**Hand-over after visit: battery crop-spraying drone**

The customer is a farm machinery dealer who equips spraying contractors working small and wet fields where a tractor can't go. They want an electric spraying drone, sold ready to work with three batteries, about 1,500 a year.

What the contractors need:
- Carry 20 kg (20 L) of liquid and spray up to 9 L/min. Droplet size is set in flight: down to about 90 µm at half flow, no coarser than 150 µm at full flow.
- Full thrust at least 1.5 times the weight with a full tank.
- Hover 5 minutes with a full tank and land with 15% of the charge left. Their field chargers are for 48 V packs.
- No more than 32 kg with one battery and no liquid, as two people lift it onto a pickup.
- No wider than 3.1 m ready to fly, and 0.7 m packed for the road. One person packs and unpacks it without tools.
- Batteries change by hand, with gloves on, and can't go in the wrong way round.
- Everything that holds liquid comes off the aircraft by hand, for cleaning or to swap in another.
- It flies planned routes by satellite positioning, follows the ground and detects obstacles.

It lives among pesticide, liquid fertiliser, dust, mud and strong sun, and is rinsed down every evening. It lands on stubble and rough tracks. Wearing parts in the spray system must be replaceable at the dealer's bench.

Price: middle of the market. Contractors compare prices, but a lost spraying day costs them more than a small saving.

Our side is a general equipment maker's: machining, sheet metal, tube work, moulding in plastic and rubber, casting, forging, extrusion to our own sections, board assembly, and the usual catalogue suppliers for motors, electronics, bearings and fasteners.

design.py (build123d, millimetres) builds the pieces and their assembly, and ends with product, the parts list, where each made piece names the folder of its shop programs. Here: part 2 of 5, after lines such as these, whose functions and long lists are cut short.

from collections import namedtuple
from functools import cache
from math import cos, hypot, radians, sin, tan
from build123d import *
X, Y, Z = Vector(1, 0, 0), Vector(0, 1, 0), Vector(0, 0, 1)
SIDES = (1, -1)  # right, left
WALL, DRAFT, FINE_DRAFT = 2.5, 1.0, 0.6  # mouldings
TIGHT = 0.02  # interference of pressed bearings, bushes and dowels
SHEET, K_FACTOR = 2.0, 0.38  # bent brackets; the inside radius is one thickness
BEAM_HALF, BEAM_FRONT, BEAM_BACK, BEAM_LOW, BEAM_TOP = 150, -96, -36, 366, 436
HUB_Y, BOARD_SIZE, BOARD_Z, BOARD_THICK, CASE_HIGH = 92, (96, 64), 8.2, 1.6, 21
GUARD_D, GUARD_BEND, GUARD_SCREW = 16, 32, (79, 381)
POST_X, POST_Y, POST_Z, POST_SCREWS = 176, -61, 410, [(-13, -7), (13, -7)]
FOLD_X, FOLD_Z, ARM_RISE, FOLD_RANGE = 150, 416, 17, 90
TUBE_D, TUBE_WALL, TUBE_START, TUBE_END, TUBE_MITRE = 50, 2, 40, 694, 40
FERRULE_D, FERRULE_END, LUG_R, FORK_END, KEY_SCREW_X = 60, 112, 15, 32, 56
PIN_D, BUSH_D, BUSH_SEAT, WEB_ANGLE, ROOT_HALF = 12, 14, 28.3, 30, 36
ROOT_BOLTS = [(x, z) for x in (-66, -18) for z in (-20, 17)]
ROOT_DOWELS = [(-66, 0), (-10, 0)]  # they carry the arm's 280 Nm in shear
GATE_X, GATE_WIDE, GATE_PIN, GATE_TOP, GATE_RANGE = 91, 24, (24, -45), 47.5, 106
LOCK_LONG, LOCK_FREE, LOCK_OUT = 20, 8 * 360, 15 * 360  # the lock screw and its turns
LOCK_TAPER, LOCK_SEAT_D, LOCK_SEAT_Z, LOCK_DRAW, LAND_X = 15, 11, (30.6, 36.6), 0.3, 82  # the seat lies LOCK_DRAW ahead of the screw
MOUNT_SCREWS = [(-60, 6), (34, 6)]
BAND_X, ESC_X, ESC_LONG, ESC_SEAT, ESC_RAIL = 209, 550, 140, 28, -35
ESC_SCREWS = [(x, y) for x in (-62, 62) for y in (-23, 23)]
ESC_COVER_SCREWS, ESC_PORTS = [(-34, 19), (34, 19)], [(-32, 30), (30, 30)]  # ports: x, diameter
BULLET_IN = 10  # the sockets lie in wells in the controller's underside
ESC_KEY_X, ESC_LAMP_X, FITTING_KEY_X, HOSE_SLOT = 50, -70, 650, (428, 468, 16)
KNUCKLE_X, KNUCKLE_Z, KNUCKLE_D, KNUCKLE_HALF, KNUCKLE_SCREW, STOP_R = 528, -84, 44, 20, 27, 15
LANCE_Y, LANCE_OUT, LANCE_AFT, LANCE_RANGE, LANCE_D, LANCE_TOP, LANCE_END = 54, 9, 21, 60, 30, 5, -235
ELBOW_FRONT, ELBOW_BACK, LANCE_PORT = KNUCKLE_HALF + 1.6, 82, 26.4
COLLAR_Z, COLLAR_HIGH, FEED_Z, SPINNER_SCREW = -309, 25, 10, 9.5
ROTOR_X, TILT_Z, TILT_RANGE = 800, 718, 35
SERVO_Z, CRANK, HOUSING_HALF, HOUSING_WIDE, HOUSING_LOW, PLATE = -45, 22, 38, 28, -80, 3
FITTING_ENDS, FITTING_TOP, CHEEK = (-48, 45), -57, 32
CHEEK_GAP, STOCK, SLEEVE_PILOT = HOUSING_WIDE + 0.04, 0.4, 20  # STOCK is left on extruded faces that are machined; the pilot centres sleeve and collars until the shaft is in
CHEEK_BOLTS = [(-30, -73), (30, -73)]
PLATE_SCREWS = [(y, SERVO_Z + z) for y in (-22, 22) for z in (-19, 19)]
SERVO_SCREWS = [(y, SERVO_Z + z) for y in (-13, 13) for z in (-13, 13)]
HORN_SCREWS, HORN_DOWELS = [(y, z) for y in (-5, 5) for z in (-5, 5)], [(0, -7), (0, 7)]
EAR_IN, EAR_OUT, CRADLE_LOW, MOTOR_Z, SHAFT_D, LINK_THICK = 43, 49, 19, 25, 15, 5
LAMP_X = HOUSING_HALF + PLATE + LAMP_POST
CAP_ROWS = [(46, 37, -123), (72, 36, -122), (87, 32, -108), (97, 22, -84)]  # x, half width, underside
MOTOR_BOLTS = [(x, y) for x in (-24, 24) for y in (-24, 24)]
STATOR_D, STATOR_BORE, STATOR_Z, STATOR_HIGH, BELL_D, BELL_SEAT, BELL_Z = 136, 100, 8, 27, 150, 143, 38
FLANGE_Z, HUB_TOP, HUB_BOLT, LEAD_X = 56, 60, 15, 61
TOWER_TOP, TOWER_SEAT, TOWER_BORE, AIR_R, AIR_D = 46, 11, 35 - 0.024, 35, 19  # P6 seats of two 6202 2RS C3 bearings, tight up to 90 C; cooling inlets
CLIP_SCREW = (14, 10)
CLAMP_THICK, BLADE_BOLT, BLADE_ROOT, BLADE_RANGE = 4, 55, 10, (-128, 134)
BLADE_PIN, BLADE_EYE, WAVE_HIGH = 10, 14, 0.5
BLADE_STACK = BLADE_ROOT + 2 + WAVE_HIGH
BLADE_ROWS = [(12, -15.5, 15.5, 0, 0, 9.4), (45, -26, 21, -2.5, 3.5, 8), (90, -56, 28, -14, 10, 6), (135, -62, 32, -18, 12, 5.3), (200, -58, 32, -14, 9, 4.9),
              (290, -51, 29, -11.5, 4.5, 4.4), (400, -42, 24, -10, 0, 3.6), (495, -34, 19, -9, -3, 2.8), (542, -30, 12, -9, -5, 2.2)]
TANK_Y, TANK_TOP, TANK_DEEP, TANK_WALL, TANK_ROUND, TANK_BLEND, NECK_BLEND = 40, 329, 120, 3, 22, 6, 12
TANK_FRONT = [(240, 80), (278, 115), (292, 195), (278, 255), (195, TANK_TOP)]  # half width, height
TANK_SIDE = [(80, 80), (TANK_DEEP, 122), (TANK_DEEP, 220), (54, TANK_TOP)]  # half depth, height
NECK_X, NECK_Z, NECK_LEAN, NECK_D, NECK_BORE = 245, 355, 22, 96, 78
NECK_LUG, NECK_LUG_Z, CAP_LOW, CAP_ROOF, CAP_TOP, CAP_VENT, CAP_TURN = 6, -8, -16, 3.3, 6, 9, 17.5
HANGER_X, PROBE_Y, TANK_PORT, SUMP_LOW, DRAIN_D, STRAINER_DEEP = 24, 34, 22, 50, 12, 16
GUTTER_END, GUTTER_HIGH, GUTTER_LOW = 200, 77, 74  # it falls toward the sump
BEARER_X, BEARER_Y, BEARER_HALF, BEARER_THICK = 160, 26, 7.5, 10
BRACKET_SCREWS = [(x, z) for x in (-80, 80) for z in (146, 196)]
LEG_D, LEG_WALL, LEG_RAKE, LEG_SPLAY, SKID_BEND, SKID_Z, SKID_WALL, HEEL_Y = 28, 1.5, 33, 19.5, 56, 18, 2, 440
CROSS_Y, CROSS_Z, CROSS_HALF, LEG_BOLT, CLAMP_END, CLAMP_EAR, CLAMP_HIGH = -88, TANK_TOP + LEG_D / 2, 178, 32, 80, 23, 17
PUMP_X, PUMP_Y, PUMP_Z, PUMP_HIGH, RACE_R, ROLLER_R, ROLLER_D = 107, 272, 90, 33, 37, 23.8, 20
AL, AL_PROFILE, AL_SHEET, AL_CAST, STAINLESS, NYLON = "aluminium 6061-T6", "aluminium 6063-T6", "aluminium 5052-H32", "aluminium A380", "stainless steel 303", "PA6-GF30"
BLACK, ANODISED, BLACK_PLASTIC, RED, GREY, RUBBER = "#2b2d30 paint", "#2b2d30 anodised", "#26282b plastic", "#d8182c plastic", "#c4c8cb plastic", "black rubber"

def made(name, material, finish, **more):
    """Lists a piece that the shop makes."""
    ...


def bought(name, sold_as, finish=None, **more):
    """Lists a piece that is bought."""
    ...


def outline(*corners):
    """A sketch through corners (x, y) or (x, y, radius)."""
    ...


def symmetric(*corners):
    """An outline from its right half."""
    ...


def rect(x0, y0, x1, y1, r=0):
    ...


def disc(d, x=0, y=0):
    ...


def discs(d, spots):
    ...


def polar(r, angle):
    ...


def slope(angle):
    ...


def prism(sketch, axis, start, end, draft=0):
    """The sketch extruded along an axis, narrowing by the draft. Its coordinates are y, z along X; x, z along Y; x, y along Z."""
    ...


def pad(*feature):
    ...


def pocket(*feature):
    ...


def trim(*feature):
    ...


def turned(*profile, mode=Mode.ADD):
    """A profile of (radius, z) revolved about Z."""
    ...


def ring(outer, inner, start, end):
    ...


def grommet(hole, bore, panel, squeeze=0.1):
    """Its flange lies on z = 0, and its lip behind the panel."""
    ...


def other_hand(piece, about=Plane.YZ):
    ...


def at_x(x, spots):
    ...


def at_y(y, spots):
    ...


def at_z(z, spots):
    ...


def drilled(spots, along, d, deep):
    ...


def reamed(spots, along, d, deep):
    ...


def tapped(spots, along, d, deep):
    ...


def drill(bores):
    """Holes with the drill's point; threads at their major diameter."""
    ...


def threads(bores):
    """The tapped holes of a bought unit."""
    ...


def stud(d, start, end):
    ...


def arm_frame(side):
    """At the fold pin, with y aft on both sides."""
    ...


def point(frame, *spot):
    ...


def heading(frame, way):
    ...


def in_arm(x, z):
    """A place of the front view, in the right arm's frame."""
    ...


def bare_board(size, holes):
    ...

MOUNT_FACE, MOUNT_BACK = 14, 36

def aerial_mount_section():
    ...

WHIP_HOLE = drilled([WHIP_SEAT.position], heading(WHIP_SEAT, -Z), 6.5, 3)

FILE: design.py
def aerial_mount_moulding():
    with BuildPart() as part:
        pad(aerial_mount_section(), "Y", MOUNT_BACK, MOUNT_FACE, FINE_DRAFT)
        pocket(Face(aerial_mount_section().wire().offset_2d(-WALL)), "Y", MOUNT_BACK, MOUNT_FACE + WALL, FINE_DRAFT)
        low = ROOT_HALF + (MOUNT_BACK - MOUNT_FACE) * slope(FINE_DRAFT)
        pad([rect(x - 6, low, x + 6, low + 3.5) for x, y in MOUNT_SCREWS], "Y", MOUNT_FACE, 0, FINE_DRAFT)
        pocket(discs(4.5, MOUNT_SCREWS), "Z", ROOT_HALF, ROOT_HALF + 5)
    return part.part


@made("Aerial mount right", NYLON, BLACK_PLASTIC)
def make_aerial_mount_right():
    with BuildPart() as part:
        add(aerial_mount_moulding())
        drill(WHIP_HOLE)
    return part.part


@made("Aerial mount left", NYLON, BLACK_PLASTIC)
def make_aerial_mount_left():
    return other_hand(make_aerial_mount_right())


@bought("Whip aerial", "2.4 GHz whip aerial with M6 bulkhead stud and coax lead", BLACK_PLASTIC, grams=10, threads=stud(6, 0, -8))
def make_whip_aerial():
    with BuildPart() as part:
        turned((0, -8), (3, -8), (3, 0), (5, 0), (5, 8), (3.6, 12), (3, 53, 2), (0, 53))
    return part.part


# ---------------------------------------------------------------- arm root and fold lock

TROUGH, LAND = FERRULE_D / 2 + 0.2, FERRULE_D / 2 + 0.02  # as cast, and the milled land at the gate
ROOT_START, ROOT_BOX_END, ROOT_BACK, COLLAR_BACK, LUG_BACK, LUG_TOP = -78, 44, 38, 20, 31, -37.6
ROOT_PIN_HOLE = reamed([(0, 0, ROOT_HALF)], -Z, PIN_D, 2 * ROOT_HALF + 2)
ROOT_HOLES = (drilled(at_y(BEAM_BACK, ROOT_BOLTS), Y, 6.6, 7) + tapped(at_z(ROOT_HALF, MOUNT_SCREWS), -Z, 4, 8)
              + tapped(at_y(BEAM_BACK, [in_arm(POST_X + x, POST_Z + z) for x, z in POST_SCREWS]), Y, 4, 8)
              + reamed([(GATE_X, -LOCK_DRAW, 37.2)], -Z, LOCK_SEAT_D - TIGHT, 9) + reamed([(GATE_X + 20, *GATE_PIN)], -X, 5 - TIGHT, 41) + reamed(at_y(BEAM_BACK, ROOT_DOWELS), Y, 8, 7))


def channel(half, front, back, r):
    """A U that opens aft, with draft."""
    wide = half + (back - front) * slope(DRAFT)
    return outline((front, -half, r), (back, -wide), (back, wide), (front, half, r))


def trough(r, back):
    """A half round about the arm's axis that opens aft, with draft."""
    (y, z), wide = polar(r, 90 + DRAFT), r / cos(radians(DRAFT)) + back * slope(DRAFT)
    return Sketch([Face(Wire([Edge.make_three_point_arc((y, z), (-r, 0), (y, -z)), *Wire.make_polygon([(y, -z), (back, -wide), (back, wide), (y, z)], close=False).edges()]))])


def root_length(section, start, end):
    """A length of the root, its end faces drafted toward the front."""
    with BuildPart() as part:
        pad(section, "X", start, end)
        trim(rect(start, -70, end, 70), "Y", ROOT_BACK, -50, FINE_DRAFT)
    return part.part


def root_step():
    """Where the parting steps forward to the collar; the radius takes the notch out of the cheeks."""
    return outline((ROOT_BOX_END + 11, COLLAR_BACK, 10), (ROOT_BOX_END - 1, ROOT_BACK + 1), (65, ROOT_BACK + 1), (65, COLLAR_BACK))


def root_box():
    return root_length(channel(ROOT_HALF + 0.2, BEAM_BACK, ROOT_BACK, 7), ROOT_START, ROOT_BOX_END)


def root_casting():
    lug = outline((-12, -36), (GATE_PIN[0] - 6, GATE_PIN[1] - 7, 6), (LUG_BACK, GATE_PIN[1] - 7.5), (LUG_BACK, LUG_TOP - 0.3), (COLLAR_BACK, LUG_TOP))
    with BuildPart() as part:
        add(root_box())
        add(root_length(trough(35.9, ROOT_BACK), ROOT_BOX_END - 3, GATE_X - 27))
        add(root_length(trough(37, COLLAR_BACK), GATE_X - 30, GATE_X + 16))
        for start in (GATE_X - 19, GATE_X + GATE_WIDE / 2 + 0.2):
            add(root_length(trough(41, COLLAR_BACK) + lug, start, start + 6.8))
        pocket(trough(TROUGH, 50), "X", 0, LAND_X)
        pocket(trough(LAND - 0.6, 50), "X", LAND_X, 120)
        add(root_length(channel(TROUGH, -TROUGH - 0.3, ROOT_BACK, 2), -100, ROOT_BOX_END - 5), mode=Mode.SUBTRACT)
        pocket(root_step(), "Z", -50, 50)
    return part.part


@made("Arm root right", AL_CAST, BLACK)
def make_arm_root_right():
    with BuildPart() as part:
        add(root_casting())
        for up in SIDES:
            pocket(rect(-90, -50, ROOT_BOX_END + 2, 50), "Z", up * ROOT_HALF, up * 45)
        pocket(rect(-LAND, -LAND, 90, LAND, LAND), "X", LAND_X - 1, 120)  # the land's upper jaw takes the lift
        drill(ROOT_PIN_HOLE + ROOT_HOLES)
    return part.part


@made("Arm root left", AL_CAST, BLACK)
def make_arm_root_left():
    return other_hand(make_arm_root_right())


GATE_HOLES = tapped([(0, 0, GATE_TOP)], -Z, 8, 13) + reamed([(GATE_WIDE / 2, *GATE_PIN)], -X, 5.1, GATE_WIDE + 1)


GATE_SEAT = FERRULE_D


def lock_gate_forging():
    y, z = GATE_PIN
    band = outline((-10, 37.7, 1.5), (22, 37.7, 1), (22, 17, 2), (28.5, 5, 16), (28.5, -5, 16), (22, -17, 2), (22, z + 7, 1), (y - 5.5, z + 4, 2), (y - 5.5, z - 5.5, 5), (y + 4, z - 5.5, 5),
                   (39, -18, 30), (39, 22, 30), (27, GATE_TOP + 1.7, 8), (-10, GATE_TOP + 1.7, 3))
    with BuildPart() as part:
        for side in SIDES:
            pad(band, "X", 0, side * GATE_WIDE / 2, 3)
    return part.part


@made("Lock gate", AL, ANODISED)
def make_lock_gate():
    with BuildPart() as part:
        add(lock_gate_forging())
        pocket([disc(GATE_SEAT), rect(-20, GATE_TOP, 40, 60)], "X", -GATE_WIDE, GATE_WIDE)
        drill(GATE_HOLES)
    return part.part


def hexagon(across):
    return outline(*[polar(across / 2 / cos(radians(30)), 60 * k) for k in range(6)])


KNOB_LOW = -1.2


@made("Lock knob", "PA6", RED)
def make_lock_knob():
    with BuildPart() as part:
        pad(disc(20), "Z", KNOB_LOW, 7.3, 3)
        pad(rect(-16, -1.7, 16, 1.7, 1.2), "Z", KNOB_LOW, 13, DRAFT)
        pad(rect(-1.7, -16, 1.7, 16, 1.2), "Z", KNOB_LOW, 10, DRAFT)
        add(make_lock_bolt(), mode=Mode.SUBTRACT)  # moulded over the bolt's head
    return part.part


def shaft(profile):
    turned((0, profile[0][1]), *profile, (0, profile[-1][1]))


def led_in(profile, size=0.5):
    """The profile with a chamfer at its first end."""
    (r, z), way = profile[0], 1 if profile[1][1] > profile[0][1] else -1
    return [(r - size, z), (r, z + way * size), *profile[1:]]


def lock_taper(z):
    """Radius of the lock screw's point, at a height above the arm's axis."""
    return 1.8 + (z - FERRULE_D / 2) * slope(LOCK_TAPER)


@bought("Lock bolt M8x20", "hexagon locking screw M8 x 20 with hardened 30 degree taper point and nylon patch", "stainless steel", material="stainless steel 420", grams=12, threads=stud(8, 0, 8 - LOCK_LONG))
def make_lock_bolt():
    with BuildPart() as part:
        shaft([(lock_taper(FERRULE_D / 2), -LOCK_LONG), (lock_taper(FERRULE_D / 2 + 7), 7 - LOCK_LONG), (4, 8 - LOCK_LONG), (4, 0)])
        pad(hexagon(13), "Z", 0, 5.3)
    return part.part


@bought("Lock seat", "hardened locating bush 11 x 6 with 30 degree taper bore", "stainless steel", material="stainless steel 420", grams=3)
def make_lock_seat():
    low, top = LOCK_SEAT_Z
    with BuildPart() as part:
        turned((lock_taper(low) + LOCK_DRAW, low), *led_in([(LOCK_SEAT_D / 2, low), (LOCK_SEAT_D / 2, top)]), (lock_taper(top) + LOCK_DRAW, top))
    return part.part


HINGE_PIN = [(PIN_D / 2 - 0.015, -ROOT_HALF), (PIN_D / 2 - 0.015, ROOT_HALF), (8.5, ROOT_HALF), (8.5, ROOT_HALF + 3)]
HINGE_PIN_HOLE = tapped([(0, 0, -ROOT_HALF)], Z, 6, 13)


@made("Hinge pin", STAINLESS, "stainless steel")
def make_hinge_pin():  # fills both cheeks, 68 MPa at full thrust; its washer seats on its end, so the cheeks aren't drawn in
    with BuildPart() as part:
        shaft(led_in(HINGE_PIN))
        drill(HINGE_PIN_HOLE)
    return part.part


@bought("Hinge bush", "flanged solid bronze bush CuSn8 12 x 14 x 9, flange 19 x 2", "bronze", material="phosphor bronze", grams=5)
def make_hinge_bush():  # 76 MPa at full thrust, of 120
    with BuildPart() as part:
        turned((PIN_D / 2 + 0.01, -7), (BUSH_D / 2, -7), (BUSH_D / 2, 0), (9.5, 0), (9.5, 2), (PIN_D / 2 + 0.01, 2))
    return part.part


FERRULE_BORE = [(TUBE_D / 2 + 0.55, FERRULE_END), (TUBE_D / 2 + 0.05, FERRULE_END - 0.5), (TUBE_D / 2 + 0.05, TUBE_START), (23, TUBE_START)]
FERRULE_HOLES = reamed([(0, 0, FERRULE_D / 2)], -Z, BUSH_D - TIGHT, FERRULE_D + 1) + [b for up in SIDES for b in tapped([(KEY_SCREW_X, 0, up * FERRULE_D / 2)], -up * Z, 4, 8)]


@made("Ferrule", "aluminium 7075-T6", ANODISED)
def make_ferrule():
    with BuildPart() as part:
        with Locations(Rot(0, 90, 0)):
            turned(*FERRULE_BORE, (23, -LUG_R - 1), (FERRULE_D / 2, -LUG_R - 1), (FERRULE_D / 2, FERRULE_END))
        trim(outline((130, -45), (130, 45), (FORK_END, 45), (FORK_END, LUG_R, 10), (-LUG_R, LUG_R, LUG_R), (-LUG_R, -LUG_R * slope(WEB_ANGLE / 2), LUG_R), (15 * slope(WEB_ANGLE), -45)), "Z", -40, 40)
        for up in SIDES:
            pocket(disc(20), "Z", up * BUSH_SEAT, up * 40)
        drill(FERRULE_HOLES)
    return part.part


ARM_TUBE_HOLES = ([b for up in SIDES for b in drilled([(KEY_SCREW_X, 0, up * TUBE_D / 2)], -up * Z, 4.1, 4)] + drilled([(ESC_X + ESC_KEY_X, 0, -TUBE_D / 2)], Z, 6.1, 4)
                  + [b for x, d in ESC_PORTS for b in drilled([(ESC_X + x, 0, TUBE_D / 2)], -Z, d, 8)] + drilled([(FITTING_KEY_X, 0, -TUBE_D / 2)], Z, 4.9, 4))


def hose_slot(grow=0):
    start, end, r = *HOSE_SLOT[:2], HOSE_SLOT[2] / 2 + grow
    return rect(start - r, -r, end + r, r, r)


@made("Arm tube", AL, "#3a3b3d anodised")
def make_arm_tube():
    with BuildPart() as part:
        pad(disc(TUBE_D) - disc(TUBE_D - 2 * TUBE_WALL), "X", TUBE_START, TUBE_END + 40)
        split(bisect_by=Plane((TUBE_END, 0, 0), z_dir=(1, 0, slope(TUBE_MITRE))), keep=Keep.BOTTOM)
        pocket(hose_slot(), "Z", -30, -15)
        drill(ARM_TUBE_HOLES)
    return part.part


@bought("Slot trim", "rubber edge trim for 2 mm sheet, cut to length", RUBBER, material="rubber EPDM", grams=2)
def make_slot_trim():
    bore = TUBE_D - 2 * TUBE_WALL
    with BuildPart() as part:
        pad(hose_slot(2) - hose_slot(-0.8), "Z", -30, -15)
        trim(disc(TUBE_D + 1.6) - disc(bore - 1.6), "X", TUBE_START, TUBE_END)
        add(prism(disc(TUBE_D) - disc(bore), "X", TUBE_START, TUBE_END)[0] - prism(hose_slot(), "Z", -30, -15)[0], mode=Mode.SUBTRACT)
    return part.part


BAND_D, BAND_LONG = 54, 30


@made("Arm band", "rubber EPDM", RUBBER)
def make_arm_band():
    return ring(BAND_D, TUBE_D, -BAND_LONG / 2, BAND_LONG / 2)


# ---------------------------------------------------------------- speed controller

SLEEVE_D, SLEEVE_BORE = 55.6, TUBE_D + 0.2
BRACKET_BOLTS = [(KNUCKLE_X - ESC_X + side * KNUCKLE_SCREW, 0) for side in SIDES]
SADDLE_HOLES = (tapped(at_z(ESC_SEAT, ESC_SCREWS), -Z, 3, 7) + [b for side in SIDES for b in tapped(at_y(side * 26, ESC_COVER_SCREWS), -side * Y, 3, 6.5)]
                + [b for x, d in ESC_PORTS for b in drilled([(x, 0, ESC_SEAT)], -Z, d, 10)] + tapped(at_z(ESC_RAIL, BRACKET_BOLTS), Z, 5, 12.5) + tapped([(ESC_KEY_X, 0, ESC_RAIL)], Z, 6, 13))


def controller_saddle_section(stock=0):
    deck = rect(-26, 5, 26, ESC_SEAT, 0.6)  # leads the controller's heat into the arm
    rail = symmetric((20, ESC_RAIL, 1), (20, ESC_RAIL + 3, 1), (6, ESC_RAIL + 3, 2), (6, -24))
    return disc(SLEEVE_D) + deck + rail - disc(SLEEVE_BORE - 2 * stock)


@made("Controller saddle", AL_PROFILE, ANODISED)
def make_controller_saddle():
    with BuildPart() as part:
        pad(controller_saddle_section(), "X", -ESC_LONG / 2, ESC_LONG / 2)
        drill(SADDLE_HOLES)
    return part.part


@bought("Port liner", "rubber cable bush for a 30 mm hole, 27 mm bore, 9 long", RUBBER, material="rubber EPDM", grams=1)
def make_port_liner():  # keeps the leads off the drilled edges of saddle and tube
    r = ESC_PORTS[0][1] / 2
    with BuildPart() as part:
        turned((r - 1.5, 0), (r + 0.04, 0), (r + 0.04, -9), (r - 1.5, -9, 1))
    return part.part


@bought("Speed controller", "potted FOC speed controller 60 V 200 A, CAN without terminator, finned, with 8 mm bullet sockets, M5 signal socket and status lamp", "#1c1d1f paint", grams=330)
def make_speed_controller():
    with BuildPart() as part:
        pad(rect(-67, -25.7, 67, 25.7, 2) - discs(3.4, ESC_SCREWS), "Z", 0, 3)
        pad(rect(-57, -25, 57, 25, 3), "Z", 3, 14)
        pad([rect(-54, y - 0.8, 54, y + 0.8) for y in range(-21, 22, 6)], "Z", 14, 23)
        pad(disc(8, 0, 8), "X", -57, -64)
        pocket([disc(d - 3, x) for x, d in ESC_PORTS], "Z", 0, BULLET_IN)
    return part.part


ESC_COVER_LOW, ESC_COVER_TOP, ESC_COVER_HALF = 13, 54, 28.6


def cover_outlet():
    """The downwash enters by the roof's slots, runs along the fins and leaves by the outer end"""
    return symmetric((23, ESC_COVER_LOW), (22, ESC_COVER_TOP - 4, 3))


@made("Controller cover", NYLON, BLACK_PLASTIC)
def make_controller_cover():
    with BuildPart() as part:
        pad(rect(-90, -ESC_COVER_HALF, 74, ESC_COVER_HALF, 5), "Z", ESC_COVER_LOW, ESC_COVER_TOP, FINE_DRAFT)
        fillet(part.edges().group_by(Axis.Z)[-1], 3)
        pocket(rect(-90 + WALL, WALL - ESC_COVER_HALF, 74 - WALL, ESC_COVER_HALF - WALL, 1.5), "Z", ESC_COVER_LOW, ESC_COVER_TOP - WALL, FINE_DRAFT)
        pocket(disc(TUBE_D + 1), "X", -110, 80)
        pocket([rect(x - 2, y - 6.5, x + 2, y + 6.5) for x in range(-36, 66, 7) for y in (-16, 0, 16)], "Z", ESC_COVER_TOP - WALL, ESC_COVER_TOP)
        pocket(rect(ESC_LAMP_X - 12, -18, ESC_LAMP_X + 12, 18, 3), "Z", ESC_COVER_TOP - WALL, ESC_COVER_TOP)
        pocket(discs(3.4, ESC_COVER_SCREWS), "Y", -40, 40)
        pocket(cover_outlet(), "X", 66, 80)
    return part.part


@made("Status lens", "PC", "#e4e6e8 plastic")
def make_status_lens():
    with BuildPart() as part:
        pad(rect(-17, -25, 17, 25, 7), "Z", 0, 8, 20)
        pocket(rect(-15, -23, 15, 23, 5), "Z", 0, 6, 20)
    return part.part


# ---------------------------------------------------------------- tilt head

HEAD_IN_ARM = arm_frame(1).inverse() * Pos(ROTOR_X, 0, TILT_Z)
FITTING_HOLES = ([b for side in SIDES for b in drilled([point(HEAD_IN_ARM, x, side * CHEEK, z) for x, z in CHEEK_BOLTS], -side * Y, 6.6, 4.5)]
                 + drilled([(FITTING_KEY_X, 0, -28.5)], Z, 4.9, 5))


def end_fitting_section(stock=0):
    cheeks = [outline((side * 24, -12), (side * CHEEK, 6, 10), (side * CHEEK, 62), (side * (CHEEK_GAP - STOCK), 62), (side * (CHEEK_GAP - STOCK), 12, 1), (side * 22, 12)) for side in SIDES]
    return disc(57) + cheeks - disc(SLEEVE_BORE - 2 * stock)


@made("End fitting", AL, ANODISED)
def make_end_fitting():
    with BuildPart() as part:
        pad(end_fitting_section(), "X", 600, 770)
        with Locations(HEAD_IN_ARM):
            trim(rect(FITTING_ENDS[0], -40, FITTING_ENDS[1], 40), "Z", -170, FITTING_TOP)
            pocket(rect(-60, -CHEEK_GAP, 60, CHEEK_GAP), "Z", HOUSING_LOW, 0)
        drill(FITTING_HOLES)
    return part.part


@bought("Blind rivet", "closed-end blind rivet 4.8 x 11, ISO 15973", "aluminium", material=AL_SHEET, grams=1, set=True)
def make_blind_rivet():  # backs up the fitting's bond
    with BuildPart() as part:
        shaft([(2.4, -8.5), (3.2, -7), (3.2, -5.8), (2.4, -5.8), (2.4, 0), (4.75, 0), (3, 1.4)])
    return part.part


def housing_outline(stock=0):
    return symmetric((HOUSING_WIDE - 1, HOUSING_LOW), (HOUSING_WIDE + stock, HOUSING_LOW + 1 + stock), (HOUSING_WIDE + stock, -12 - 1.3 * stock), (14, 6)) + disc(36)


def tilt_housing_section(stock=0):
    voids = [outline((side * 25, -20, 1.5), (side * 25, -12, 1.5), (side * 19, -5, 1.5), (side * 9, -18, 1.5)) for side in SIDES]
    return housing_outline(stock) - disc(28 - TIGHT - 2 * stock) - disc(47, 0, SERVO_Z) - voids


HOUSING_HOLES = ([b for side in SIDES for b in tapped(at_x(side * HOUSING_HALF, PLATE_SCREWS), -side * X, 3, 8)]
                 + [b for side in SIDES for b in tapped(at_y(side * HOUSING_WIDE, CHEEK_BOLTS), -side * Y, 6, 12)])


@made("Tilt housing", AL, ANODISED)
def make_tilt_housing():
    with BuildPart() as part:
        pad(tilt_housing_section(), "X", -HOUSING_HALF, HOUSING_HALF)  # the 28 bore takes two 6902 bearings
        drill(HOUSING_HOLES)
    return part.part


def end_plate_flat():
    return housing_outline() - disc(SLEEVE_PILOT) - disc(22, 0, SERVO_Z) - discs(3.4, PLATE_SCREWS + SERVO_SCREWS)


@made("End plate", AL, ANODISED)
def make_end_plate():
    with BuildPart() as part:
        pad(end_plate_flat(), "Z", 0, PLATE)
    return part.part


@bought("Edge guard", "self-adhesive rubber angle 10 x 10 x 1.5, 28 long", RUBBER, material="rubber EPDM", grams=1)
def make_edge_guard():  # where the leads turn up round the housing
    x, z = HOUSING_HALF + PLATE, HOUSING_LOW
    with BuildPart() as part:
        pad(outline((x - 8.5, z), (x - 8.5, z - 1.5), (x + 1.5, z - 1.5, 2), (x + 1.5, z + 8.5), (x, z + 8.5), (x, z)), "Y", -14, 14)
    return part.part


# Turned sleeves: outside, bore, length
TILT_SPACER, TILT_COLLAR, MOTOR_SPACER = (27.8, SLEEVE_PILOT, 2 * HOUSING_HALF - 14), (19, 15.1, EAR_IN - HOUSING_HALF - 0.03), (19, 15.1, TOWER_TOP - 2 * TOWER_SEAT)
CLAMP_SPACER, PUMP_ROLLER, HANGER_SLEEVE = (14, 6.6, BLADE_STACK), (ROLLER_D, 12 - TIGHT, 17.6), (9.9, 6.6, LEG_D)
TILT_SLEEVE, BLADE_BUSH, GUARD_SLEEVE = (19, 15.1, TILT_SPACER[2]), (BLADE_EYE, BLADE_PIN + 0.1, BLADE_STACK), (6.9, 4.3, GUARD_D)


@made("Tilt spacer", AL, "aluminium")
def make_tilt_spacer():
    return ring(*TILT_SPACER[:2], 0, TILT_SPACER[2])


@made("Tilt sleeve", AL, "aluminium")
def make_tilt_sleeve():  # between the inner rings, so that the shaft's screw doesn't load the balls
    return ring(*TILT_SLEEVE[:2], 0, TILT_SLEEVE[2])


@made("Tilt collar", AL, "aluminium")
def make_tilt_collar():
    return ring(*TILT_COLLAR[:2], 0, TILT_COLLAR[2])


@made("Motor spacer", AL, "aluminium")
def make_motor_spacer():
    return ring(*MOTOR_SPACER[:2], 0, MOTOR_SPACER[2])


TILT_JOURNAL = SHAFT_D - 0.02  # slides through ears and bearings, and is clamped by its screw
TILT_SHAFT = [(TILT_JOURNAL / 2, 0.5 - EAR_OUT), (TILT_JOURNAL / 2, EAR_OUT), (9.5, EAR_OUT), (9.5, EAR_OUT + 2)]
TILT_SHAFT_HOLE = tapped([(0, 0, TILT_SHAFT[0][1])], Z, 6, 13)


@made("Tilt shaft", STAINLESS, "stainless steel")
def make_tilt_shaft():
    with BuildPart() as part:
        shaft(led_in(TILT_SHAFT, 1))
        drill(TILT_SHAFT_HOLE)
    return part.part


SERVO = "brushless servo actuator 48 V, steel planetary gearbox 200:1, flange with pin hole and slot, absolute encoder, terminated CAN, M8 3-pole supply socket, M5 signal socket, 8 Nm rated, 18 Nm peak, IP67"
SERVO_LONG, SERVO_SUPPLY_Y, SERVO_CAN_Y, SERVO_CAN_OUT = 66, -4, 6.5, 4  # its two sockets lie in the back
SERVO_HOLES = tapped([(y, z - SERVO_Z, 0) for y, z in SERVO_SCREWS], Z, 3, 7)
OUTPUT_HOLES = tapped(at_z(HOUSING_HALF - EAR_IN, HORN_SCREWS), Z, 3, 8)

@bought("Tilt servo", SERVO, "aluminium", grams=380, threads=threads(SERVO_HOLES))
def make_tilt_servo():
    with BuildPart() as part:
        turned((10.05, 0), (23, 0, 1), (23, SERVO_LONG, 2), (0, SERVO_LONG), (0, 8.05), (10.05, 8.05))
        pad(disc(7, SERVO_CAN_Y), "Z", SERVO_LONG, SERVO_LONG + SERVO_CAN_OUT)  # the M5 socket stands proud, so its lead clears the end plate
        drill(SERVO_HOLES)
    return part.part


@bought("Servo output", SERVO, "steel", grams=30, threads=threads(OUTPUT_HOLES))
def make_servo_output():  # a hole and a radial slot take the horn's two dowels
    face = HOUSING_HALF - EAR_IN
    with BuildPart() as part:
        pad(disc(20), "Z", face, 8)
        drill(OUTPUT_HOLES + reamed(at_z(face, HORN_DOWELS[:1]), Z, 3, 7))
        pocket(Pos(*HORN_DOWELS[1]) * rect(-1.5, -2, 1.5, 2, 1.5), "Z", face, face + 7)
    return part.part


CRANK_PINS = [(side * CRANK, 0) for side in SIDES]
HORN_HOLES = tapped(at_z(0, CRANK_PINS), Z, 5, 8) + drilled(at_z(0, HORN_SCREWS), Z, 3.2, 6) + reamed(at_z(0, HORN_DOWELS), Z, 3 - TIGHT, 7)


def servo_horn_flat():
    return symmetric((6, -13, 10), (CRANK + 6, -6, 5), (CRANK + 6, 6, 5), (6, 13, 10))


@made("Servo horn", "aluminium 7075-T6", ANODISED)
def make_servo_horn():
    with BuildPart() as part:
        pad(servo_horn_flat(), "Z", 0, EAR_OUT - EAR_IN)
        drill(HORN_HOLES)
    return part.part


LINK_HOLES = reamed([(0, 0, 0), (0, SERVO_Z, 0)], Z, 8 - TIGHT, LINK_THICK + 1)


def tilt_link_flat():
    return rect(-4, SERVO_Z, 4, 0) + disc(13) + disc(13, 0, SERVO_Z)


@made("Tilt link", "aluminium 7075-T6", ANODISED)
def make_tilt_link():
    with BuildPart() as part:
        pad(tilt_link_flat(), "Z", 0, LINK_THICK)
        drill(LINK_HOLES)
    return part.part


@bought("Link bush", "PTFE-lined wrapped bronze bush 6 x 8 x 5", "bronze", material="phosphor bronze", grams=1)
def make_link_bush():
    return ring(8, 6.02, 0, LINK_THICK)


@bought("Link pin", "shoulder screw 6 x 5.5, M5", "stainless steel", material="stainless steel 304", grams=4, threads=stud(5, 0, -6))
def make_link_pin():
    with BuildPart() as part:
        turned((0, -6), (2.5, -6), (2.5, 0), (2.99, 0), (2.99, 5.5), (5, 5.5), (5, 9, 0.6), (0, 9))
        pocket(hexagon(3), "Z", 9, 6.5)
    return part.part


CRADLE_HOLES = (reamed([(EAR_OUT, 0, 0)], -X, SHAFT_D, 2 * EAR_OUT + 1) + tapped(at_x(-EAR_OUT, CRANK_PINS), X, 5, 8) + drilled(at_z(MOTOR_Z, MOTOR_BOLTS), -Z, 6.6, 6)
                + tapped([(EAR_OUT, *CLIP_SCREW)], -X, 4, 8))


def air_window(turn, end):
    """Under one of the motor's cooling inlets."""
    return Rot(0, 0, turn) * rect(AIR_R - AIR_D / 2, -AIR_D / 2 - 0.5, end, AIR_D / 2 + 0.5, 4)


def air_channels():
    return prism([air_window(turn, 60) for turn in (90, 270)], "Z", MOTOR_Z, CRADLE_LOW, 3)


def cradle_casting():
    with BuildPart() as part:
        pad(symmetric((30, -44, 12), (EAR_OUT + 2, -32, 4), (EAR_OUT + 2, 32, 4), (30, 44, 12)), "Z", MOTOR_Z, CRADLE_LOW, 2)
        for side, ear in ((1, symmetric((8, -13, 8), (24, CRADLE_LOW))), (-1, symmetric((8, -13, 8), (CRANK + 6, -6, 5), (CRANK + 8, CRADLE_LOW)))):
            wedge = outline((side * (EAR_IN - 0.7), CRADLE_LOW), (side * (EAR_OUT + 0.7), CRADLE_LOW), (side * (EAR_OUT + 0.2), -14), (side * (EAR_IN - 0.2), -14))
            add(prism(ear, "X", -60, 60)[0] & prism(wedge, "Y", -40, 40)[0])
            stop = outline((side * 37, CRADLE_LOW), (side * 42.5, CRADLE_LOW), (side * 41.5, -5), (side * 38, -5))  # meets the housing 2 degrees past the range
            add(prism(symmetric((15, -4, 3), (28, CRADLE_LOW)), "Y", -50, 50)[0] & prism(stop, "X", -40, 40)[0])
        add(air_channels(), mode=Mode.SUBTRACT)
        pocket([disc(22), *[air_window(turn, AIR_R + 1.5) for turn in (0, 180)]], "Z", CRADLE_LOW, MOTOR_Z, 3)
    return part.part


@made("Cradle", AL_CAST, BLACK)
def make_cradle():
    with BuildPart() as part:
        add(cradle_casting())
        pocket([rect(side * a, -33, side * b, 33) for side in SIDES for a, b in ((EAR_IN - 2, EAR_IN), (EAR_OUT, EAR_OUT + 2))], "Z", -15, CRADLE_LOW - 4)
        drill(CRADLE_HOLES)
    return part.part


@bought("Phase clip", "rubber-lined stand-off cable clip 16 mm, M4", BLACK, material="stainless steel 304", grams=6)
def make_phase_clip():  # keeps the flexing from the motor's terminals
    y, z = CLIP_SCREW
    with BuildPart() as part:
        pad(disc(20, LEAD_X) + rect(EAR_OUT, 8.6, LEAD_X, 9.8) + rect(EAR_OUT, 8.6, EAR_OUT + 1.2, y + 4.5) - disc(16, LEAD_X), "Z", z - 4.5, z + 4.5)
        pocket(disc(4.3, y, z), "X", EAR_OUT, EAR_OUT + 2)
    return part.part


def cap_body(inset):
    """The end cap's skin, run on past its open top and its inboard rim."""
    sections = []
    for k, (x, half, low) in enumerate(CAP_ROWS):
        back, side, up = ((4, 1, 1), (0.3, 1, 1), (0.5, 0.9, 1), (1, 0.4, 0.3))[k]
        r = 14 - inset
        grow = (inset * back / 26) if k == 0 else 0
        sections.append(Plane.YZ.offset(x - inset * back).location * symmetric((half - inset * side + grow, low + inset * up - grow, r), (half - inset * side + grow, 30 + inset)).wire())
    return Solid.make_loft(sections, ruled=True)


CAP_RIM = [(CAP_ROWS[0][0], -44), (58, -30, 6), (80, 15, 4), (110, 16)]  # x, z
LENS_WINDOW = (-12, SERVO_Z - 28, 12, SERVO_Z + 36)


def cap_profile():
    return outline((CAP_ROWS[0][0], -130), *CAP_RIM, (110, -130))


@made("End cap", "PC", RED)
def make_end_cap():
    seat = LAMP_X + BOARD_THICK
    with BuildPart() as part:
        add(cap_body(0))
        add(cap_body(WALL).cut(*prism(discs(12, PLATE_SCREWS), "X", 99, seat, 2)), mode=Mode.SUBTRACT)
        trim(cap_profile(), "Y", -50, 50)
        pocket(discs(8, PLATE_SCREWS), "X", 99, seat + WALL, 2)
        pocket(discs(3.4, PLATE_SCREWS), "X", seat, seat + WALL)
        pocket(rect(*LENS_WINDOW, 8), "X", 90, 99)
    return part.part


@made("Lamp lens", "PC", "#ecebe6 plastic")
def make_lamp_lens():
    y0, z0, y1, z1 = LENS_WINDOW
    with BuildPart() as part:
        pad(rect(y0 - 3, z0 - 3, y1 + 3, z1 + 3, 11), "Z", 0, 2)
        chamfer(part.edges().group_by(Axis.Z)[-1], 1)
        pad(rect(y0 + 0.1, z0 + 0.1, y1 - 0.1, z1 - 0.1, 7.9) - rect(y0 + 1.6, z0 + 1.6, y1 - 1.6, z1 - 1.6, 6.4), "Z", 0, -WALL)
    return part.part


LAMP_SIZE, LAMP_PLUG, LAMP_SCREWS = (53, 47), (17, 0), [(y, z - SERVO_Z) for y, z in PLATE_SCREWS]


@made("Lamp board", "FR4", "white plastic")
def make_lamp_board():
    return bare_board(LAMP_SIZE, LAMP_SCREWS)


# ---------------------------------------------------------------- rotor motor and propeller

SEAT_STEPS = [(TOWER_BORE / 2 + 0.4, 0), (TOWER_BORE / 2, 0.4), (TOWER_BORE / 2, TOWER_SEAT), (12, TOWER_SEAT)]  # from each end of the tower
BASE_HOLES = tapped(at_z(0, MOTOR_BOLTS), Z, 6, 15)


def motor_base_casting():
    seat, top, waist = STATOR_BORE / 2, TOWER_TOP + 0.5, TOWER_SEAT - 0.5
    with BuildPart() as part:
        turned((17, -0.5), (54, -0.5), (53.8, STATOR_Z + 0.4), (seat + 0.8, STATOR_Z + 0.4), (seat + 0.4, 35), (seat - 2.6, 35), (seat - 3.3, 3.5, 1.5), (22.6, 3.5, 1.5), (21.2, top), (17, top),
               (16.8, TOWER_TOP - waist), (15.2, TOWER_TOP - waist), (15.7, waist), (16.8, waist))
        with PolarLocations(0, 4, 45):
            pad(rect(21.5, -1.6, seat - 1, 1.6), "Z", 3, 10, 2)
        pad(discs(13, MOTOR_BOLTS), "Z", 3, 12, 2)
        pocket(discs(4.4, MOTOR_BOLTS), "Z", 12, -0.5, 2)
        pocket(discs(AIR_D, [polar(AIR_R, 90 * k) for k in range(4)]), "Z", 4, -0.5, 3)  # cooling air, through the cradle's windows
    return part.part


@made("Motor base", AL_CAST, BLACK)
def make_motor_base():
    with BuildPart() as part:
        add(motor_base_casting())
        turned((12, -1), (60, -1), (60, 0), *SEAT_STEPS, mode=Mode.SUBTRACT)
        turned((12, TOWER_TOP + 1), (30, TOWER_TOP + 1), (30, TOWER_TOP), *[(r, TOWER_TOP - z) for r, z in SEAT_STEPS], mode=Mode.SUBTRACT)
        turned((STATOR_BORE / 2, STATOR_Z), (60, STATOR_Z), (60, 40), (STATOR_BORE / 2, 40), mode=Mode.SUBTRACT)
        drill(BASE_HOLES)
    return part.part


MOTOR = "frameless outer-rotor motor 136 x 27, 85 rpm/V, 48 V 4 kW"


@bought("Motor stator", MOTOR, "copper", grams=1050)
def make_motor_stator():
    with BuildPart() as part:
        pad(disc(110) - disc(STATOR_BORE + 0.04), "Z", 0, STATOR_HIGH)
        pad(disc(STATOR_D) - disc(STATOR_D - 4), "Z", 0, STATOR_HIGH)
        with PolarLocations(0, 36):
            pad(rect(54.5, -4.2, 66.5, 4.2), "Z", -3, STATOR_HIGH + 3)
        pad(rect(LEAD_X - 5, -12, LEAD_X + 5, 12, 4), "Z", -2, -STATOR_Z)  # potted outlet of the three phase leads
    return part.part


@bought("Motor rotor", MOTOR, "#232325 paint", grams=480)
def make_motor_rotor():
    with BuildPart() as part:
        turned((BELL_SEAT / 2, 4), (BELL_D / 2, 4, 1), (BELL_D / 2, BELL_Z), (BELL_SEAT / 2, BELL_Z))
        with PolarLocations(0, 42):
            pad(rect(STATOR_D / 2 + 0.5, -4, BELL_SEAT / 2 + 0.5, 4), "Z", STATOR_Z, STATOR_Z + STATOR_HIGH - 1)
    return part.part


HUB_BOLTS = [polar(HUB_BOLT, 90 * k) for k in range(4)]
BELL_HOLES = drilled(at_z(HUB_TOP, HUB_BOLTS), -Z, 6.6, 4) + reamed([(0, 0, HUB_TOP)], -Z, 12, 5)


BELL_ROOF = 42
BELL_SPIGOT = led_in([(BELL_SEAT / 2 - 0.04, BELL_Z - 3.5), (BELL_SEAT / 2 - 0.04, BELL_Z)])


def motor_bell_casting():
    rim, seat = BELL_D / 2, BELL_SEAT / 2
    with BuildPart() as part:
        turned((0, HUB_TOP), (26, HUB_TOP, 3), (29, 47, 3), (63, 46, 3), (rim + 0.3, BELL_Z + 3), (rim + 0.4, BELL_Z - 0.4), (seat + 0.5, BELL_Z - 0.4), (seat + 0.4, BELL_Z - 3.5), (seat - 2, BELL_Z - 3.5),
               (seat - 2.3, BELL_ROOF), (62, BELL_ROOF), (58, 43.4), (26.5, 44, 3), (23.5, FLANGE_Z, 1), (0, FLANGE_Z))
        with Locations([Rot(0, 0, 60 * group + 7.5 * k + 11) for group in range(6) for k in range(6)]):
            pocket(rect(63, -3, 68.5, 3), "Z", 48, BELL_ROOF - 1, 3)  # vents
    return part.part


@made("Motor bell", AL_CAST, BLACK)
def make_motor_bell():
    with BuildPart() as part:
        add(motor_bell_casting())
        turned(*BELL_SPIGOT, (80, BELL_Z), (80, BELL_SPIGOT[0][1]), mode=Mode.SUBTRACT)
        trim(disc(BELL_D), "Z", 30, HUB_TOP + 1)
        drill(BELL_HOLES)
    return part.part


MOTOR_JOURNAL = SHAFT_D - 0.005  # h5: the inner rings slide on and are clamped, so that the bearings keep their clearance
JOURNAL_ROUND = 0.6  # the corner of a 6202; the shaft bends at this shoulder once a turn while the rotor tilts
MOTOR_SHAFT = [(MOTOR_JOURNAL / 2, 0.2), (MOTOR_JOURNAL / 2, TOWER_TOP, JOURNAL_ROUND), (9.5, TOWER_TOP), (9.5, FLANGE_Z - 8), (21, FLANGE_Z - 8), (21, FLANGE_Z)]
MOTOR_PILOT = [(5.98, HUB_TOP + CLAMP_THICK), (5.98, FLANGE_Z), (21, FLANGE_Z)]
MOTOR_SHAFT_HOLE = tapped([(0, 0, MOTOR_SHAFT[0][1])], Z, 6, 13)
FLANGE_HOLES = tapped(at_z(FLANGE_Z, HUB_BOLTS), -Z, 6, 10.5)


@made("Motor shaft", "alloy steel 42CrMo4", "zinc steel")
def make_motor_shaft():
    with BuildPart() as part:
        shaft(led_in(MOTOR_SHAFT) + led_in(MOTOR_PILOT)[-2::-1])
        drill(MOTOR_SHAFT_HOLE + FLANGE_HOLES)
    return part.part


BLADE_BOLTS = [(side * BLADE_BOLT, 0) for side in SIDES]
CLAMP_PLATE_HOLES = reamed(at_z(0, BLADE_BOLTS), Z, BLADE_PIN, CLAMP_THICK + 1)


def clamp_plate_flat():
    blank = symmetric((12, -24, 30), (34, -19, 30), (BLADE_BOLT + 19, -19, 18), (BLADE_BOLT + 19, 19, 18), (34, 19, 30), (12, 24, 30))
    return blank - disc(12.3) - discs(6.6, HUB_BOLTS) - discs(10, [(x, y) for x in (-31, 31) for y in (-8.5, 8.5)])


@made("Clamp plate", "aluminium 7075-T6", "#45484c anodised")
def make_clamp_plate():
    with BuildPart() as part:
        pad(clamp_plate_flat(), "Z", 0, CLAMP_THICK)
        drill(CLAMP_PLATE_HOLES)
    return part.part


@made("Clamp spacer", AL, ANODISED)
def make_clamp_spacer():
    return ring(*CLAMP_SPACER[:2], 0, CLAMP_SPACER[2])


@bought("Blade washer", "PTFE-faced thrust washer 14.2 x 36 x 1", BLACK_PLASTIC, material="PTFE", grams=2)
def make_blade_washer():
    return ring(36, BLADE_EYE + 0.2, 0, 1)


@bought("Blade spring", "wave spring washer 14.4 x 28 x 0.4, free height 1.8", "stainless steel", material="stainless spring steel 301", grams=1)
def make_blade_spring():  # drawn flat; it sets the blade's friction
    return ring(28, BLADE_EYE + 0.4, 0, WAVE_HIGH)


@bought("Blade bolt", "shoulder screw ISO 7379 10 x 20, M8, class 12.9, zinc flake", "zinc steel", material="alloy steel 42CrMo4", grams=26, threads=stud(8, -20, -33))
def make_blade_bolt():  # its ground shoulder bears in both plates, and its nut clamps them on the bush
    with BuildPart() as part:
        shaft(led_in([(4, -33), (4, -20), (BLADE_PIN / 2 - 0.015, -20), (BLADE_PIN / 2 - 0.015, 0), (8, 0), (8, 7, 1)], 0.8))
        pocket(hexagon(5), "Z", 7, 3)
    return part.part


@made("Blade bush", STAINLESS, "stainless steel")
def make_blade_bush():  # spreads the blade's pull, and is clamped between the plates
    return ring(*BLADE_BUSH[:2], 0, BLADE_BUSH[2])


AEROFOIL = [(0, 0), (0.04, 0.45), (0.14, 0.85), (0.32, 1), (0.55, 0.82), (0.8, 0.42), (1, 0)]  # share of the chord, share of the thickness
BLADE_EDGE, CAMBER = 1.0, 0.03


def blade_rows(count=49):
    """Sections at even steps, on smooth curves through the named ones."""
    rates = [[(v - u) / (b[0] - a[0]) for u, v in zip(a, b)] for a, b in zip(BLADE_ROWS, BLADE_ROWS[1:])]
    slopes = [rates[0], *([2 * p * q / (p + q) if p * q > 0 else 0 for p, q in zip(a, b)] for a, b in zip(rates, rates[1:])), rates[-1]]
    rows, first, last = [], BLADE_ROWS[0][0], BLADE_ROWS[-1][0]
    for i in range(count):
        x = first + (last - first) * i / (count - 1)
        k = max(k for k, row in enumerate(BLADE_ROWS[:-1]) if row[0] <= x)
        h = BLADE_ROWS[k + 1][0] - BLADE_ROWS[k][0]
        t = (x - BLADE_ROWS[k][0]) / h
        rows.append([(1 + 2 * t) * (1 - t) ** 2 * a + t * (1 - t) ** 2 * h * p + t * t * (3 - 2 * t) * b + t * t * (t - 1) * h * q for a, b, p, q in zip(BLADE_ROWS[k], BLADE_ROWS[k + 1], slopes[k], slopes[k + 1])])
    return rows


def blade_skin(row, up):
    """Points of one section from the leading edge back, on the upper or the lower face."""
    x, tail, nose, tail_z, nose_z, thick = row
    arch = CAMBER * (nose - tail - 28)
    return [Vector(x, nose + (tail - nose) * f, nose_z + (tail_z - nose_z) * f + 4 * arch * f * (1 - f) + up * (BLADE_EDGE + (thick - BLADE_EDGE) * t) / 2) for f, t in AEROFOIL]


BLADE = "47 inch folding propeller blade, hot-pressed carbon-epoxy laminate, sold in balanced pairs"


@bought("Blade CCW", f"{BLADE}, counter-clockwise", "#5d6166 plastic", material="carbon fibre", grams=210)
def make_blade_ccw():  # pulls 6.8 kN at 3300 rpm, 32 MPa in the neck; stiff in twist to twice that speed
    sections, shares = [], [f ** 0.7 for f, t in AEROFOIL]
    for row in blade_rows():
        upper, lower = blade_skin(row, 1), blade_skin(row, -1)
        sections.append(Face(Wire([Edge.make_spline(upper, parameters=shares), Edge.make_line(upper[-1], lower[-1]), Edge.make_spline(lower, parameters=shares), Edge.make_line(lower[0], upper[0])])))
    with BuildPart() as part:
        loft(sections)
        pad(disc(40) - disc(BLADE_EYE + 0.1), "Z", -BLADE_ROOT / 2, BLADE_ROOT / 2)
    return part.part


@bought("Blade CW", f"{BLADE}, clockwise", "#5d6166 plastic", material="carbon fibre", grams=210)
def make_blade_cw():
    return other_hand(make_blade_ccw(), Plane.XZ)


# ---------------------------------------------------------------- lance and atomizer

BRACKET_TOP, KNUCKLE_PLATE_SCREWS = ESC_RAIL - KNUCKLE_Z, [(-17, 0), (17, 0)]
LANCE_BRACKET_HOLES = drilled([(side * KNUCKLE_SCREW, 0, BRACKET_TOP) for side in SIDES], -Z, 5.5, 5) + drilled([(0, -KNUCKLE_HALF, 0)], Y, 8.4, 2 * KNUCKLE_HALF + 1)
LANCE_BRACKET_HOLES += tapped(at_y(-KNUCKLE_HALF, KNUCKLE_PLATE_SCREWS), Y, 3, 8)


def lance_bracket_section():
    body = symmetric((19, 0), (19, BRACKET_TOP - 5, 2), (34, BRACKET_TOP - 5, 1), (34, BRACKET_TOP, 1)) + disc(KNUCKLE_D)
    with BuildSketch() as stop_slot:
        SlotArc(Edge.make_three_point_arc(*[polar(STOP_R, -90 + k * LANCE_RANGE / 2) for k in (-1, 0, 1)]), 6.4)
    return body - rect(-15, 11, 15, BRACKET_TOP - 5, 3) - stop_slot.sketch


@made("Lance bracket", AL_PROFILE, ANODISED)
def make_lance_bracket():
    with BuildPart() as part:
        pad(lance_bracket_section(), "Y", -KNUCKLE_HALF, KNUCKLE_HALF)
        drill(LANCE_BRACKET_HOLES)
    return part.part


def knuckle_plate_flat():
    return rect(-19, 0, 19, BRACKET_TOP - 1, 2) + disc(KNUCKLE_D) - disc(8.4) - discs(3.4, KNUCKLE_PLATE_SCREWS)


@made("Knuckle plate", AL_SHEET, ANODISED)
def make_knuckle_plate():
    with BuildPart() as part:
        pad(knuckle_plate_flat(), "Z", 0, SHEET)
    return part.part


@bought("Disc spring", "disc spring DIN 2093 A16, 16 x 8.2 x 0.9, free height 1.25", "stainless steel", material="stainless spring steel 301", grams=1)
def make_disc_spring():  # as fitted, 1.0 high: 950 N, so 2.2 Nm of friction against the folded lance's 0.8 Nm
    with BuildPart() as part:
        turned((4.1, 0.1), (6.8, 0), (8, 0), (8, 0.9), (5.3, 1), (4.1, 1))
    return part.part


@bought("Lance grommet", "push-in cable grommet for a 12 mm bore", RUBBER, material="rubber EPDM", grams=1)
def make_lance_grommet():
    with BuildPart() as part:
        turned((4, -10), (5.6, -10), (6.2, -9), (6.2, 0), (7.5, 0), (7.5, 1.5), (3.5, 1.5), (2.4, 0), (4, -2))
    return part.part


STOP_PINS = {side: polar(STOP_R, -90 + side * (ARM_RISE - LANCE_OUT - LANCE_RANGE / 2)) for side in SIDES}
LANCE_IN_ELBOW = Pos(0, LANCE_Y, 0) * Rot(LANCE_AFT, 0, 0)
ELBOW_HOLES = (tapped([(0, ELBOW_FRONT, 0)], Y, 8, 13) + reamed(at_y(ELBOW_FRONT, STOP_PINS.values()), Y, 6 - TIGHT, 11)
               + drilled([point(LANCE_IN_ELBOW, 0, 0, LANCE_TOP)], heading(LANCE_IN_ELBOW, Z), 12, 22))


@made("Lance elbow", AL, ANODISED)
def make_lance_elbow():
    with BuildPart() as part:
        pad(disc(KNUCKLE_D), "Y", ELBOW_FRONT, ELBOW_BACK)
        with Locations(LANCE_IN_ELBOW):
            pocket(disc(LANCE_D + 0.1), "Z", LANCE_TOP, -40)
        drill(ELBOW_HOLES)
    return part.part


@made("Lance tube", AL, ANODISED)
def make_lance_tube():
    return ring(LANCE_D, LANCE_D - 2 * LEG_WALL, LANCE_END, LANCE_TOP)


SHELL_SEAT, SHELL_SCREW_Z = 17, 21


@made("Atomizer shell", NYLON, BLACK_PLASTIC)
def make_atomizer_shell():
    bore = LANCE_D / 2 + 0.03
    with BuildPart() as part:
        turned((20.05, SHELL_SEAT), (22.5, SHELL_SEAT), (22, 60, 6), (18, 73, 6), (bore + 2.2, 102), (bore, 102), (bore + 0.3, 72, 8), (19.55, 59, 4))
        pocket(disc(3.2, 0, SHELL_SCREW_Z), "Y", -30, 30)
    return part.part


FEED_COLLAR = [(19.8, COLLAR_HIGH), (19.8, SHELL_SEAT), (22.5, SHELL_SEAT), (22.5, 3), (31, 2), (31, 0)]
SPINNER_SCREWS = [polar(SPINNER_SCREW, 130), polar(SPINNER_SCREW, 310)]
COLLAR_HOLES = (drilled([(0, 0, 0)], Z, 6, COLLAR_HIGH) + drilled(at_z(0, SPINNER_SCREWS), Z, 3.2, COLLAR_HIGH) + tapped([(22.5, 0, FEED_Z)], -X, 8, 9)
                + drilled([(11.5, 0, 0)], Z, 5.5, FEED_Z - 1) + [b for side in SIDES for b in tapped([(0, side * 20, SHELL_SCREW_Z)], -side * Y, 3, 7)])


@made("Feed collar", AL, ANODISED)
def make_feed_collar():  # leads the shut-in motor's heat into the spray liquid and the downwash
    with BuildPart() as part:
        shaft(led_in(FEED_COLLAR))
        drill(COLLAR_HOLES)
    return part.part


@bought("Feed elbow", "hose elbow, sealing taper thread M8 to 7 mm barb, with anti-drip valve", BLACK_PLASTIC, material="PP", grams=8, threads=stud(8, 0, -7))
def make_feed_elbow():
    with BuildPart() as part:
        turned((0, -7), (4, -7), (4, 0), (6, 0), (6, 16, 2), (0, 16))
        pad(disc(10, 0, 9), "Y", 0, 18)
        pocket(disc(5.5), "Z", -7, 12)
        pocket(disc(5, 0, 9), "Y", 0, 18)
    return part.part


SPINNER = "sealed brushless atomizer motor 35 x 32 with driver and M12 T-coded socket, 48 V 150 W, 0.09 Nm, 16000 rpm, CAN"
SPINNER_HOLES = tapped(at_z(0, SPINNER_SCREWS), Z, 3, 6)


def d_shape(d, flat):
    """A shaft's section with one flat, so far from the axis."""
    return disc(d) - rect(flat, -d, d, d)


@bought("Atomizer motor", SPINNER, "aluminium", grams=120, threads=threads(SPINNER_HOLES))
def make_atomizer_motor():
    with BuildPart() as part:
        turned((2.53, 0), (17.5, 0), (17.5, 32, 2), (0, 32), (0, 20.05), (2.53, 20.05))
        drill(SPINNER_HOLES)
    return part.part


@bought("Atomizer shaft", SPINNER, "stainless steel", grams=8, threads=stud(3, -8.5, -14.5))
def make_atomizer_shaft():
    with BuildPart() as part:
        pad(disc(5), "Z", -1, COLLAR_HIGH + 20)
        pad(d_shape(4, 1.6), "Z", -1, -8.5)
        pad(disc(3), "Z", -8.5, -14.5)
    return part.part


@made("Atomizer disc", "acetal (POM)", BLACK_PLASTIC)
def make_atomizer_disc():
    with BuildPart() as part:
        turned((0, -9), (34, -9), (33.9, -7), (4.5, -7, 1), (4.3, -1), (0, -1))
        with PolarLocations(0, 24):
            pad(rect(17, -0.7, 33, 0.7), "Z", -7, -3, DRAFT)
        pocket(d_shape(4.06, 1.63), "Z", -9, -1)
    return part.part


# ---------------------------------------------------------------- tank and landing gear, about the tank's centre plane

def neck_frame(side):
    return Pos(side * NECK_X, 0, NECK_Z) * Rot(0, side * NECK_LEAN, 0)


def cushion(front, side, plan, radius, inset):
    """What three convex views have in common, with every edge rounded, and the skin moved in by inset."""
    views = [prism(Face(view.wire().offset_2d(-radius, kind=Kind.INTERSECTION)), axis, -500, 500)[0] for view, axis in ((front, "Y"), (side, "X"), (plan, "Z")) if view]
    with BuildPart() as part:
        add(views[0])
        for view in views[1:]:
            add(view, mode=Mode.INTERSECT)
        offset(amount=radius - inset, kind=Kind.ARC)
    return part.part


@cache
def tank_body(inset):
    r = NECK_D / 2 - inset
    with BuildPart() as part:
        add(cushion(symmetric(*TANK_FRONT), symmetric(*TANK_SIDE), symmetric((190, -145), (310, -28), (310, 28), (190, 145)), TANK_ROUND, inset))
        pocket(symmetric((190, 40), (190, 72 + inset), (70, 96 + inset, 80 + inset)), "Y", -150, 150)  # arch between the skids
        scoop = outline((-160, 20), (-104, 20), (-104, 212), (-160, 290))
        add(cushion(None, scoop, symmetric((200, -200), (200, -152), (82, -104)), 16, -inset), mode=Mode.SUBTRACT)  # hollow in the front face
        gutter = outline((-GUTTER_END - 20, 120), (-GUTTER_END, GUTTER_HIGH), (0, GUTTER_LOW), (GUTTER_END, GUTTER_HIGH), (GUTTER_END + 20, 120))
        add(cushion(gutter, symmetric((14, 70), (30, 120)), None, 10, inset))  # drains both ends of the floor under the arch into the sump
        fillet(part.edges(Select.NEW), TANK_BLEND + inset)
        add([cushion(symmetric((46, 230), (44, TANK_TOP)), symmetric((108, 230), (106, TANK_TOP)), None, 9, inset),  # hanger under the cross tubes
             cushion(symmetric((18, SUMP_LOW), (42, 120)), symmetric((20, SUMP_LOW), (52, 120)), None, 10, inset)])  # sump
        fillet(part.edges(Select.NEW), TANK_BLEND + inset)
        with Locations([neck_frame(side) for side in SIDES]):
            bead = [(r, CAP_LOW - 1 - inset / 5), (r + 2, CAP_LOW - 6 - inset / 5), (r + 2, CAP_LOW - 9 + inset / 5), (r, CAP_LOW - 14 + inset / 5)]
            turned((0, -inset), (r, -inset, 6 - inset), *bead, (r, -109), (0, -109))
        fillet(part.edges(Select.NEW), NECK_BLEND + inset)
        if not inset:
            with Locations([neck_frame(side) for side in SIDES]):
                pad(disc(NECK_LUG, 0, NECK_LUG_Z), "X", -r - 3, r + 3)
    return part.part


HANGER_SCREWS = [(side * HANGER_X, end * CROSS_Y) for side in SIDES for end in SIDES]
BEARER_SCREWS = [(side * BEARER_X, end * BEARER_Y) for side in SIDES for end in SIDES]
TANK_HOLES = (drilled(at_z(TANK_TOP, HANGER_SCREWS + BEARER_SCREWS), -Z, 9, 4) + drilled([(0, 0, SUMP_LOW)], Z, DRAIN_D, 4)
              + drilled(at_y(TANK_DEEP, BRACKET_SCREWS), -Y, 9, 4) + drilled(at_z(TANK_TOP, [(0, 0), (0, PROBE_Y)]), -Z, TANK_PORT, 4))


@made("Tank", "HDPE", "#eceeee plastic")
def make_tank():
    with BuildPart() as part:
        add(tank_body(0))
        add(tank_body(TANK_WALL), mode=Mode.SUBTRACT)
        with Locations([neck_frame(side) for side in SIDES]):
            pocket(disc(NECK_BORE), "Z", 1, -6)
        drill(TANK_HOLES)
    return part.part


def bayonet_slot(side):
    """Its hook rises 0.6 before the lug's seat, so that the seal's squeeze keeps the cap from turning back."""
    low, top = NECK_LUG_Z - NECK_LUG / 2, NECK_LUG_Z + NECK_LUG / 2 + 0.6
    return outline(*[(-side * y, *rest) for y, *rest in ((-3.3, low, 2), (1.2, low), (3, low + 0.6), (10, low - 0.6, 1), (10, CAP_LOW), (20, CAP_LOW), (20, top, 2), (-3.3, top, 2))])


@made("Filler cap", "PP", BLACK_PLASTIC)
def make_filler_cap():
    r = NECK_D / 2
    with BuildPart() as part:
        turned((CAP_VENT / 2, CAP_ROOF), (r + 0.4, CAP_ROOF), (r + 0.7, CAP_LOW), (r + 3.2, CAP_LOW), (r + 2.8, CAP_TOP, 2), (CAP_VENT / 2, CAP_TOP))
        with Locations([Rot(0, 0, side * angle) for side in SIDES for angle in range(30, 151, 20)]):
            pad(rect(r + 1, -1.5, r + 5, 1.5, 1), "Z", CAP_LOW, 2, DRAFT)
        for side in SIDES:
            pocket(bayonet_slot(side), "X", side * 40, side * 55)
    return part.part


@bought("Cap seal", "closed-cell FKM foam gasket 82.5 x 98 x 5", RUBBER, material="foam", grams=3)
def make_cap_seal():  # squeezed by a third
    return ring(98, 82.5, CAP_ROOF - 5, CAP_ROOF)


@bought("Cap vent", "FKM duckbill breather valve for a 9 mm hole, 5 mm bore", RUBBER, material="rubber FKM", grams=1)
def make_cap_vent():  # lets in 10 L/min of air
    return grommet(CAP_VENT, 5, CAP_TOP - CAP_ROOF)


@made("Filler strainer", "PP", "#141516 plastic")
def make_filler_strainer():  # a shallow dish, so that it lifts out under the arm root
    r, low = NECK_BORE / 2, -STRAINER_DEEP
    with BuildPart() as part:
        turned((0, low), (r - 4, low, 3), (r - 0.4, -2), (r - 0.4, 0), (r + 2, 0), (r + 2, 1.5), (r - 1.6, 1.5), (r - 5.4, low + 1.8, 1.5), (0, low + 1.8))
        pocket([rect(x - 1, y - 5, x + 1, y + 5) for x in range(-28, 29, 4) for y in (-24, -12, 0, 12, 24) if hypot(abs(x) + 1, abs(y) + 5) < r - 8], "Z", low, low + 1.8)
    return part.part


@bought("Drain plug", "FKM drain bung with pull tab, for a 12 mm hole", "#d9dbdb plastic", material="rubber FKM", grams=3)
def make_drain_plug():
    r, wall = DRAIN_D / 2, TANK_WALL + 0.2
    with BuildPart() as part:
        shaft([(r - 0.5, -wall - 2.5), (r + 1, -wall), (r + 0.3, -wall), (r + 0.3, 0), (r + 3, 0), (r + 3, 2, 1)])
        pad(rect(-5, -1, 5, 1, 0.5), "Z", 2, 8)
    return part.part


INSERT_HOLE = tapped([(0, 0, 0)], -Z, 6, 13)
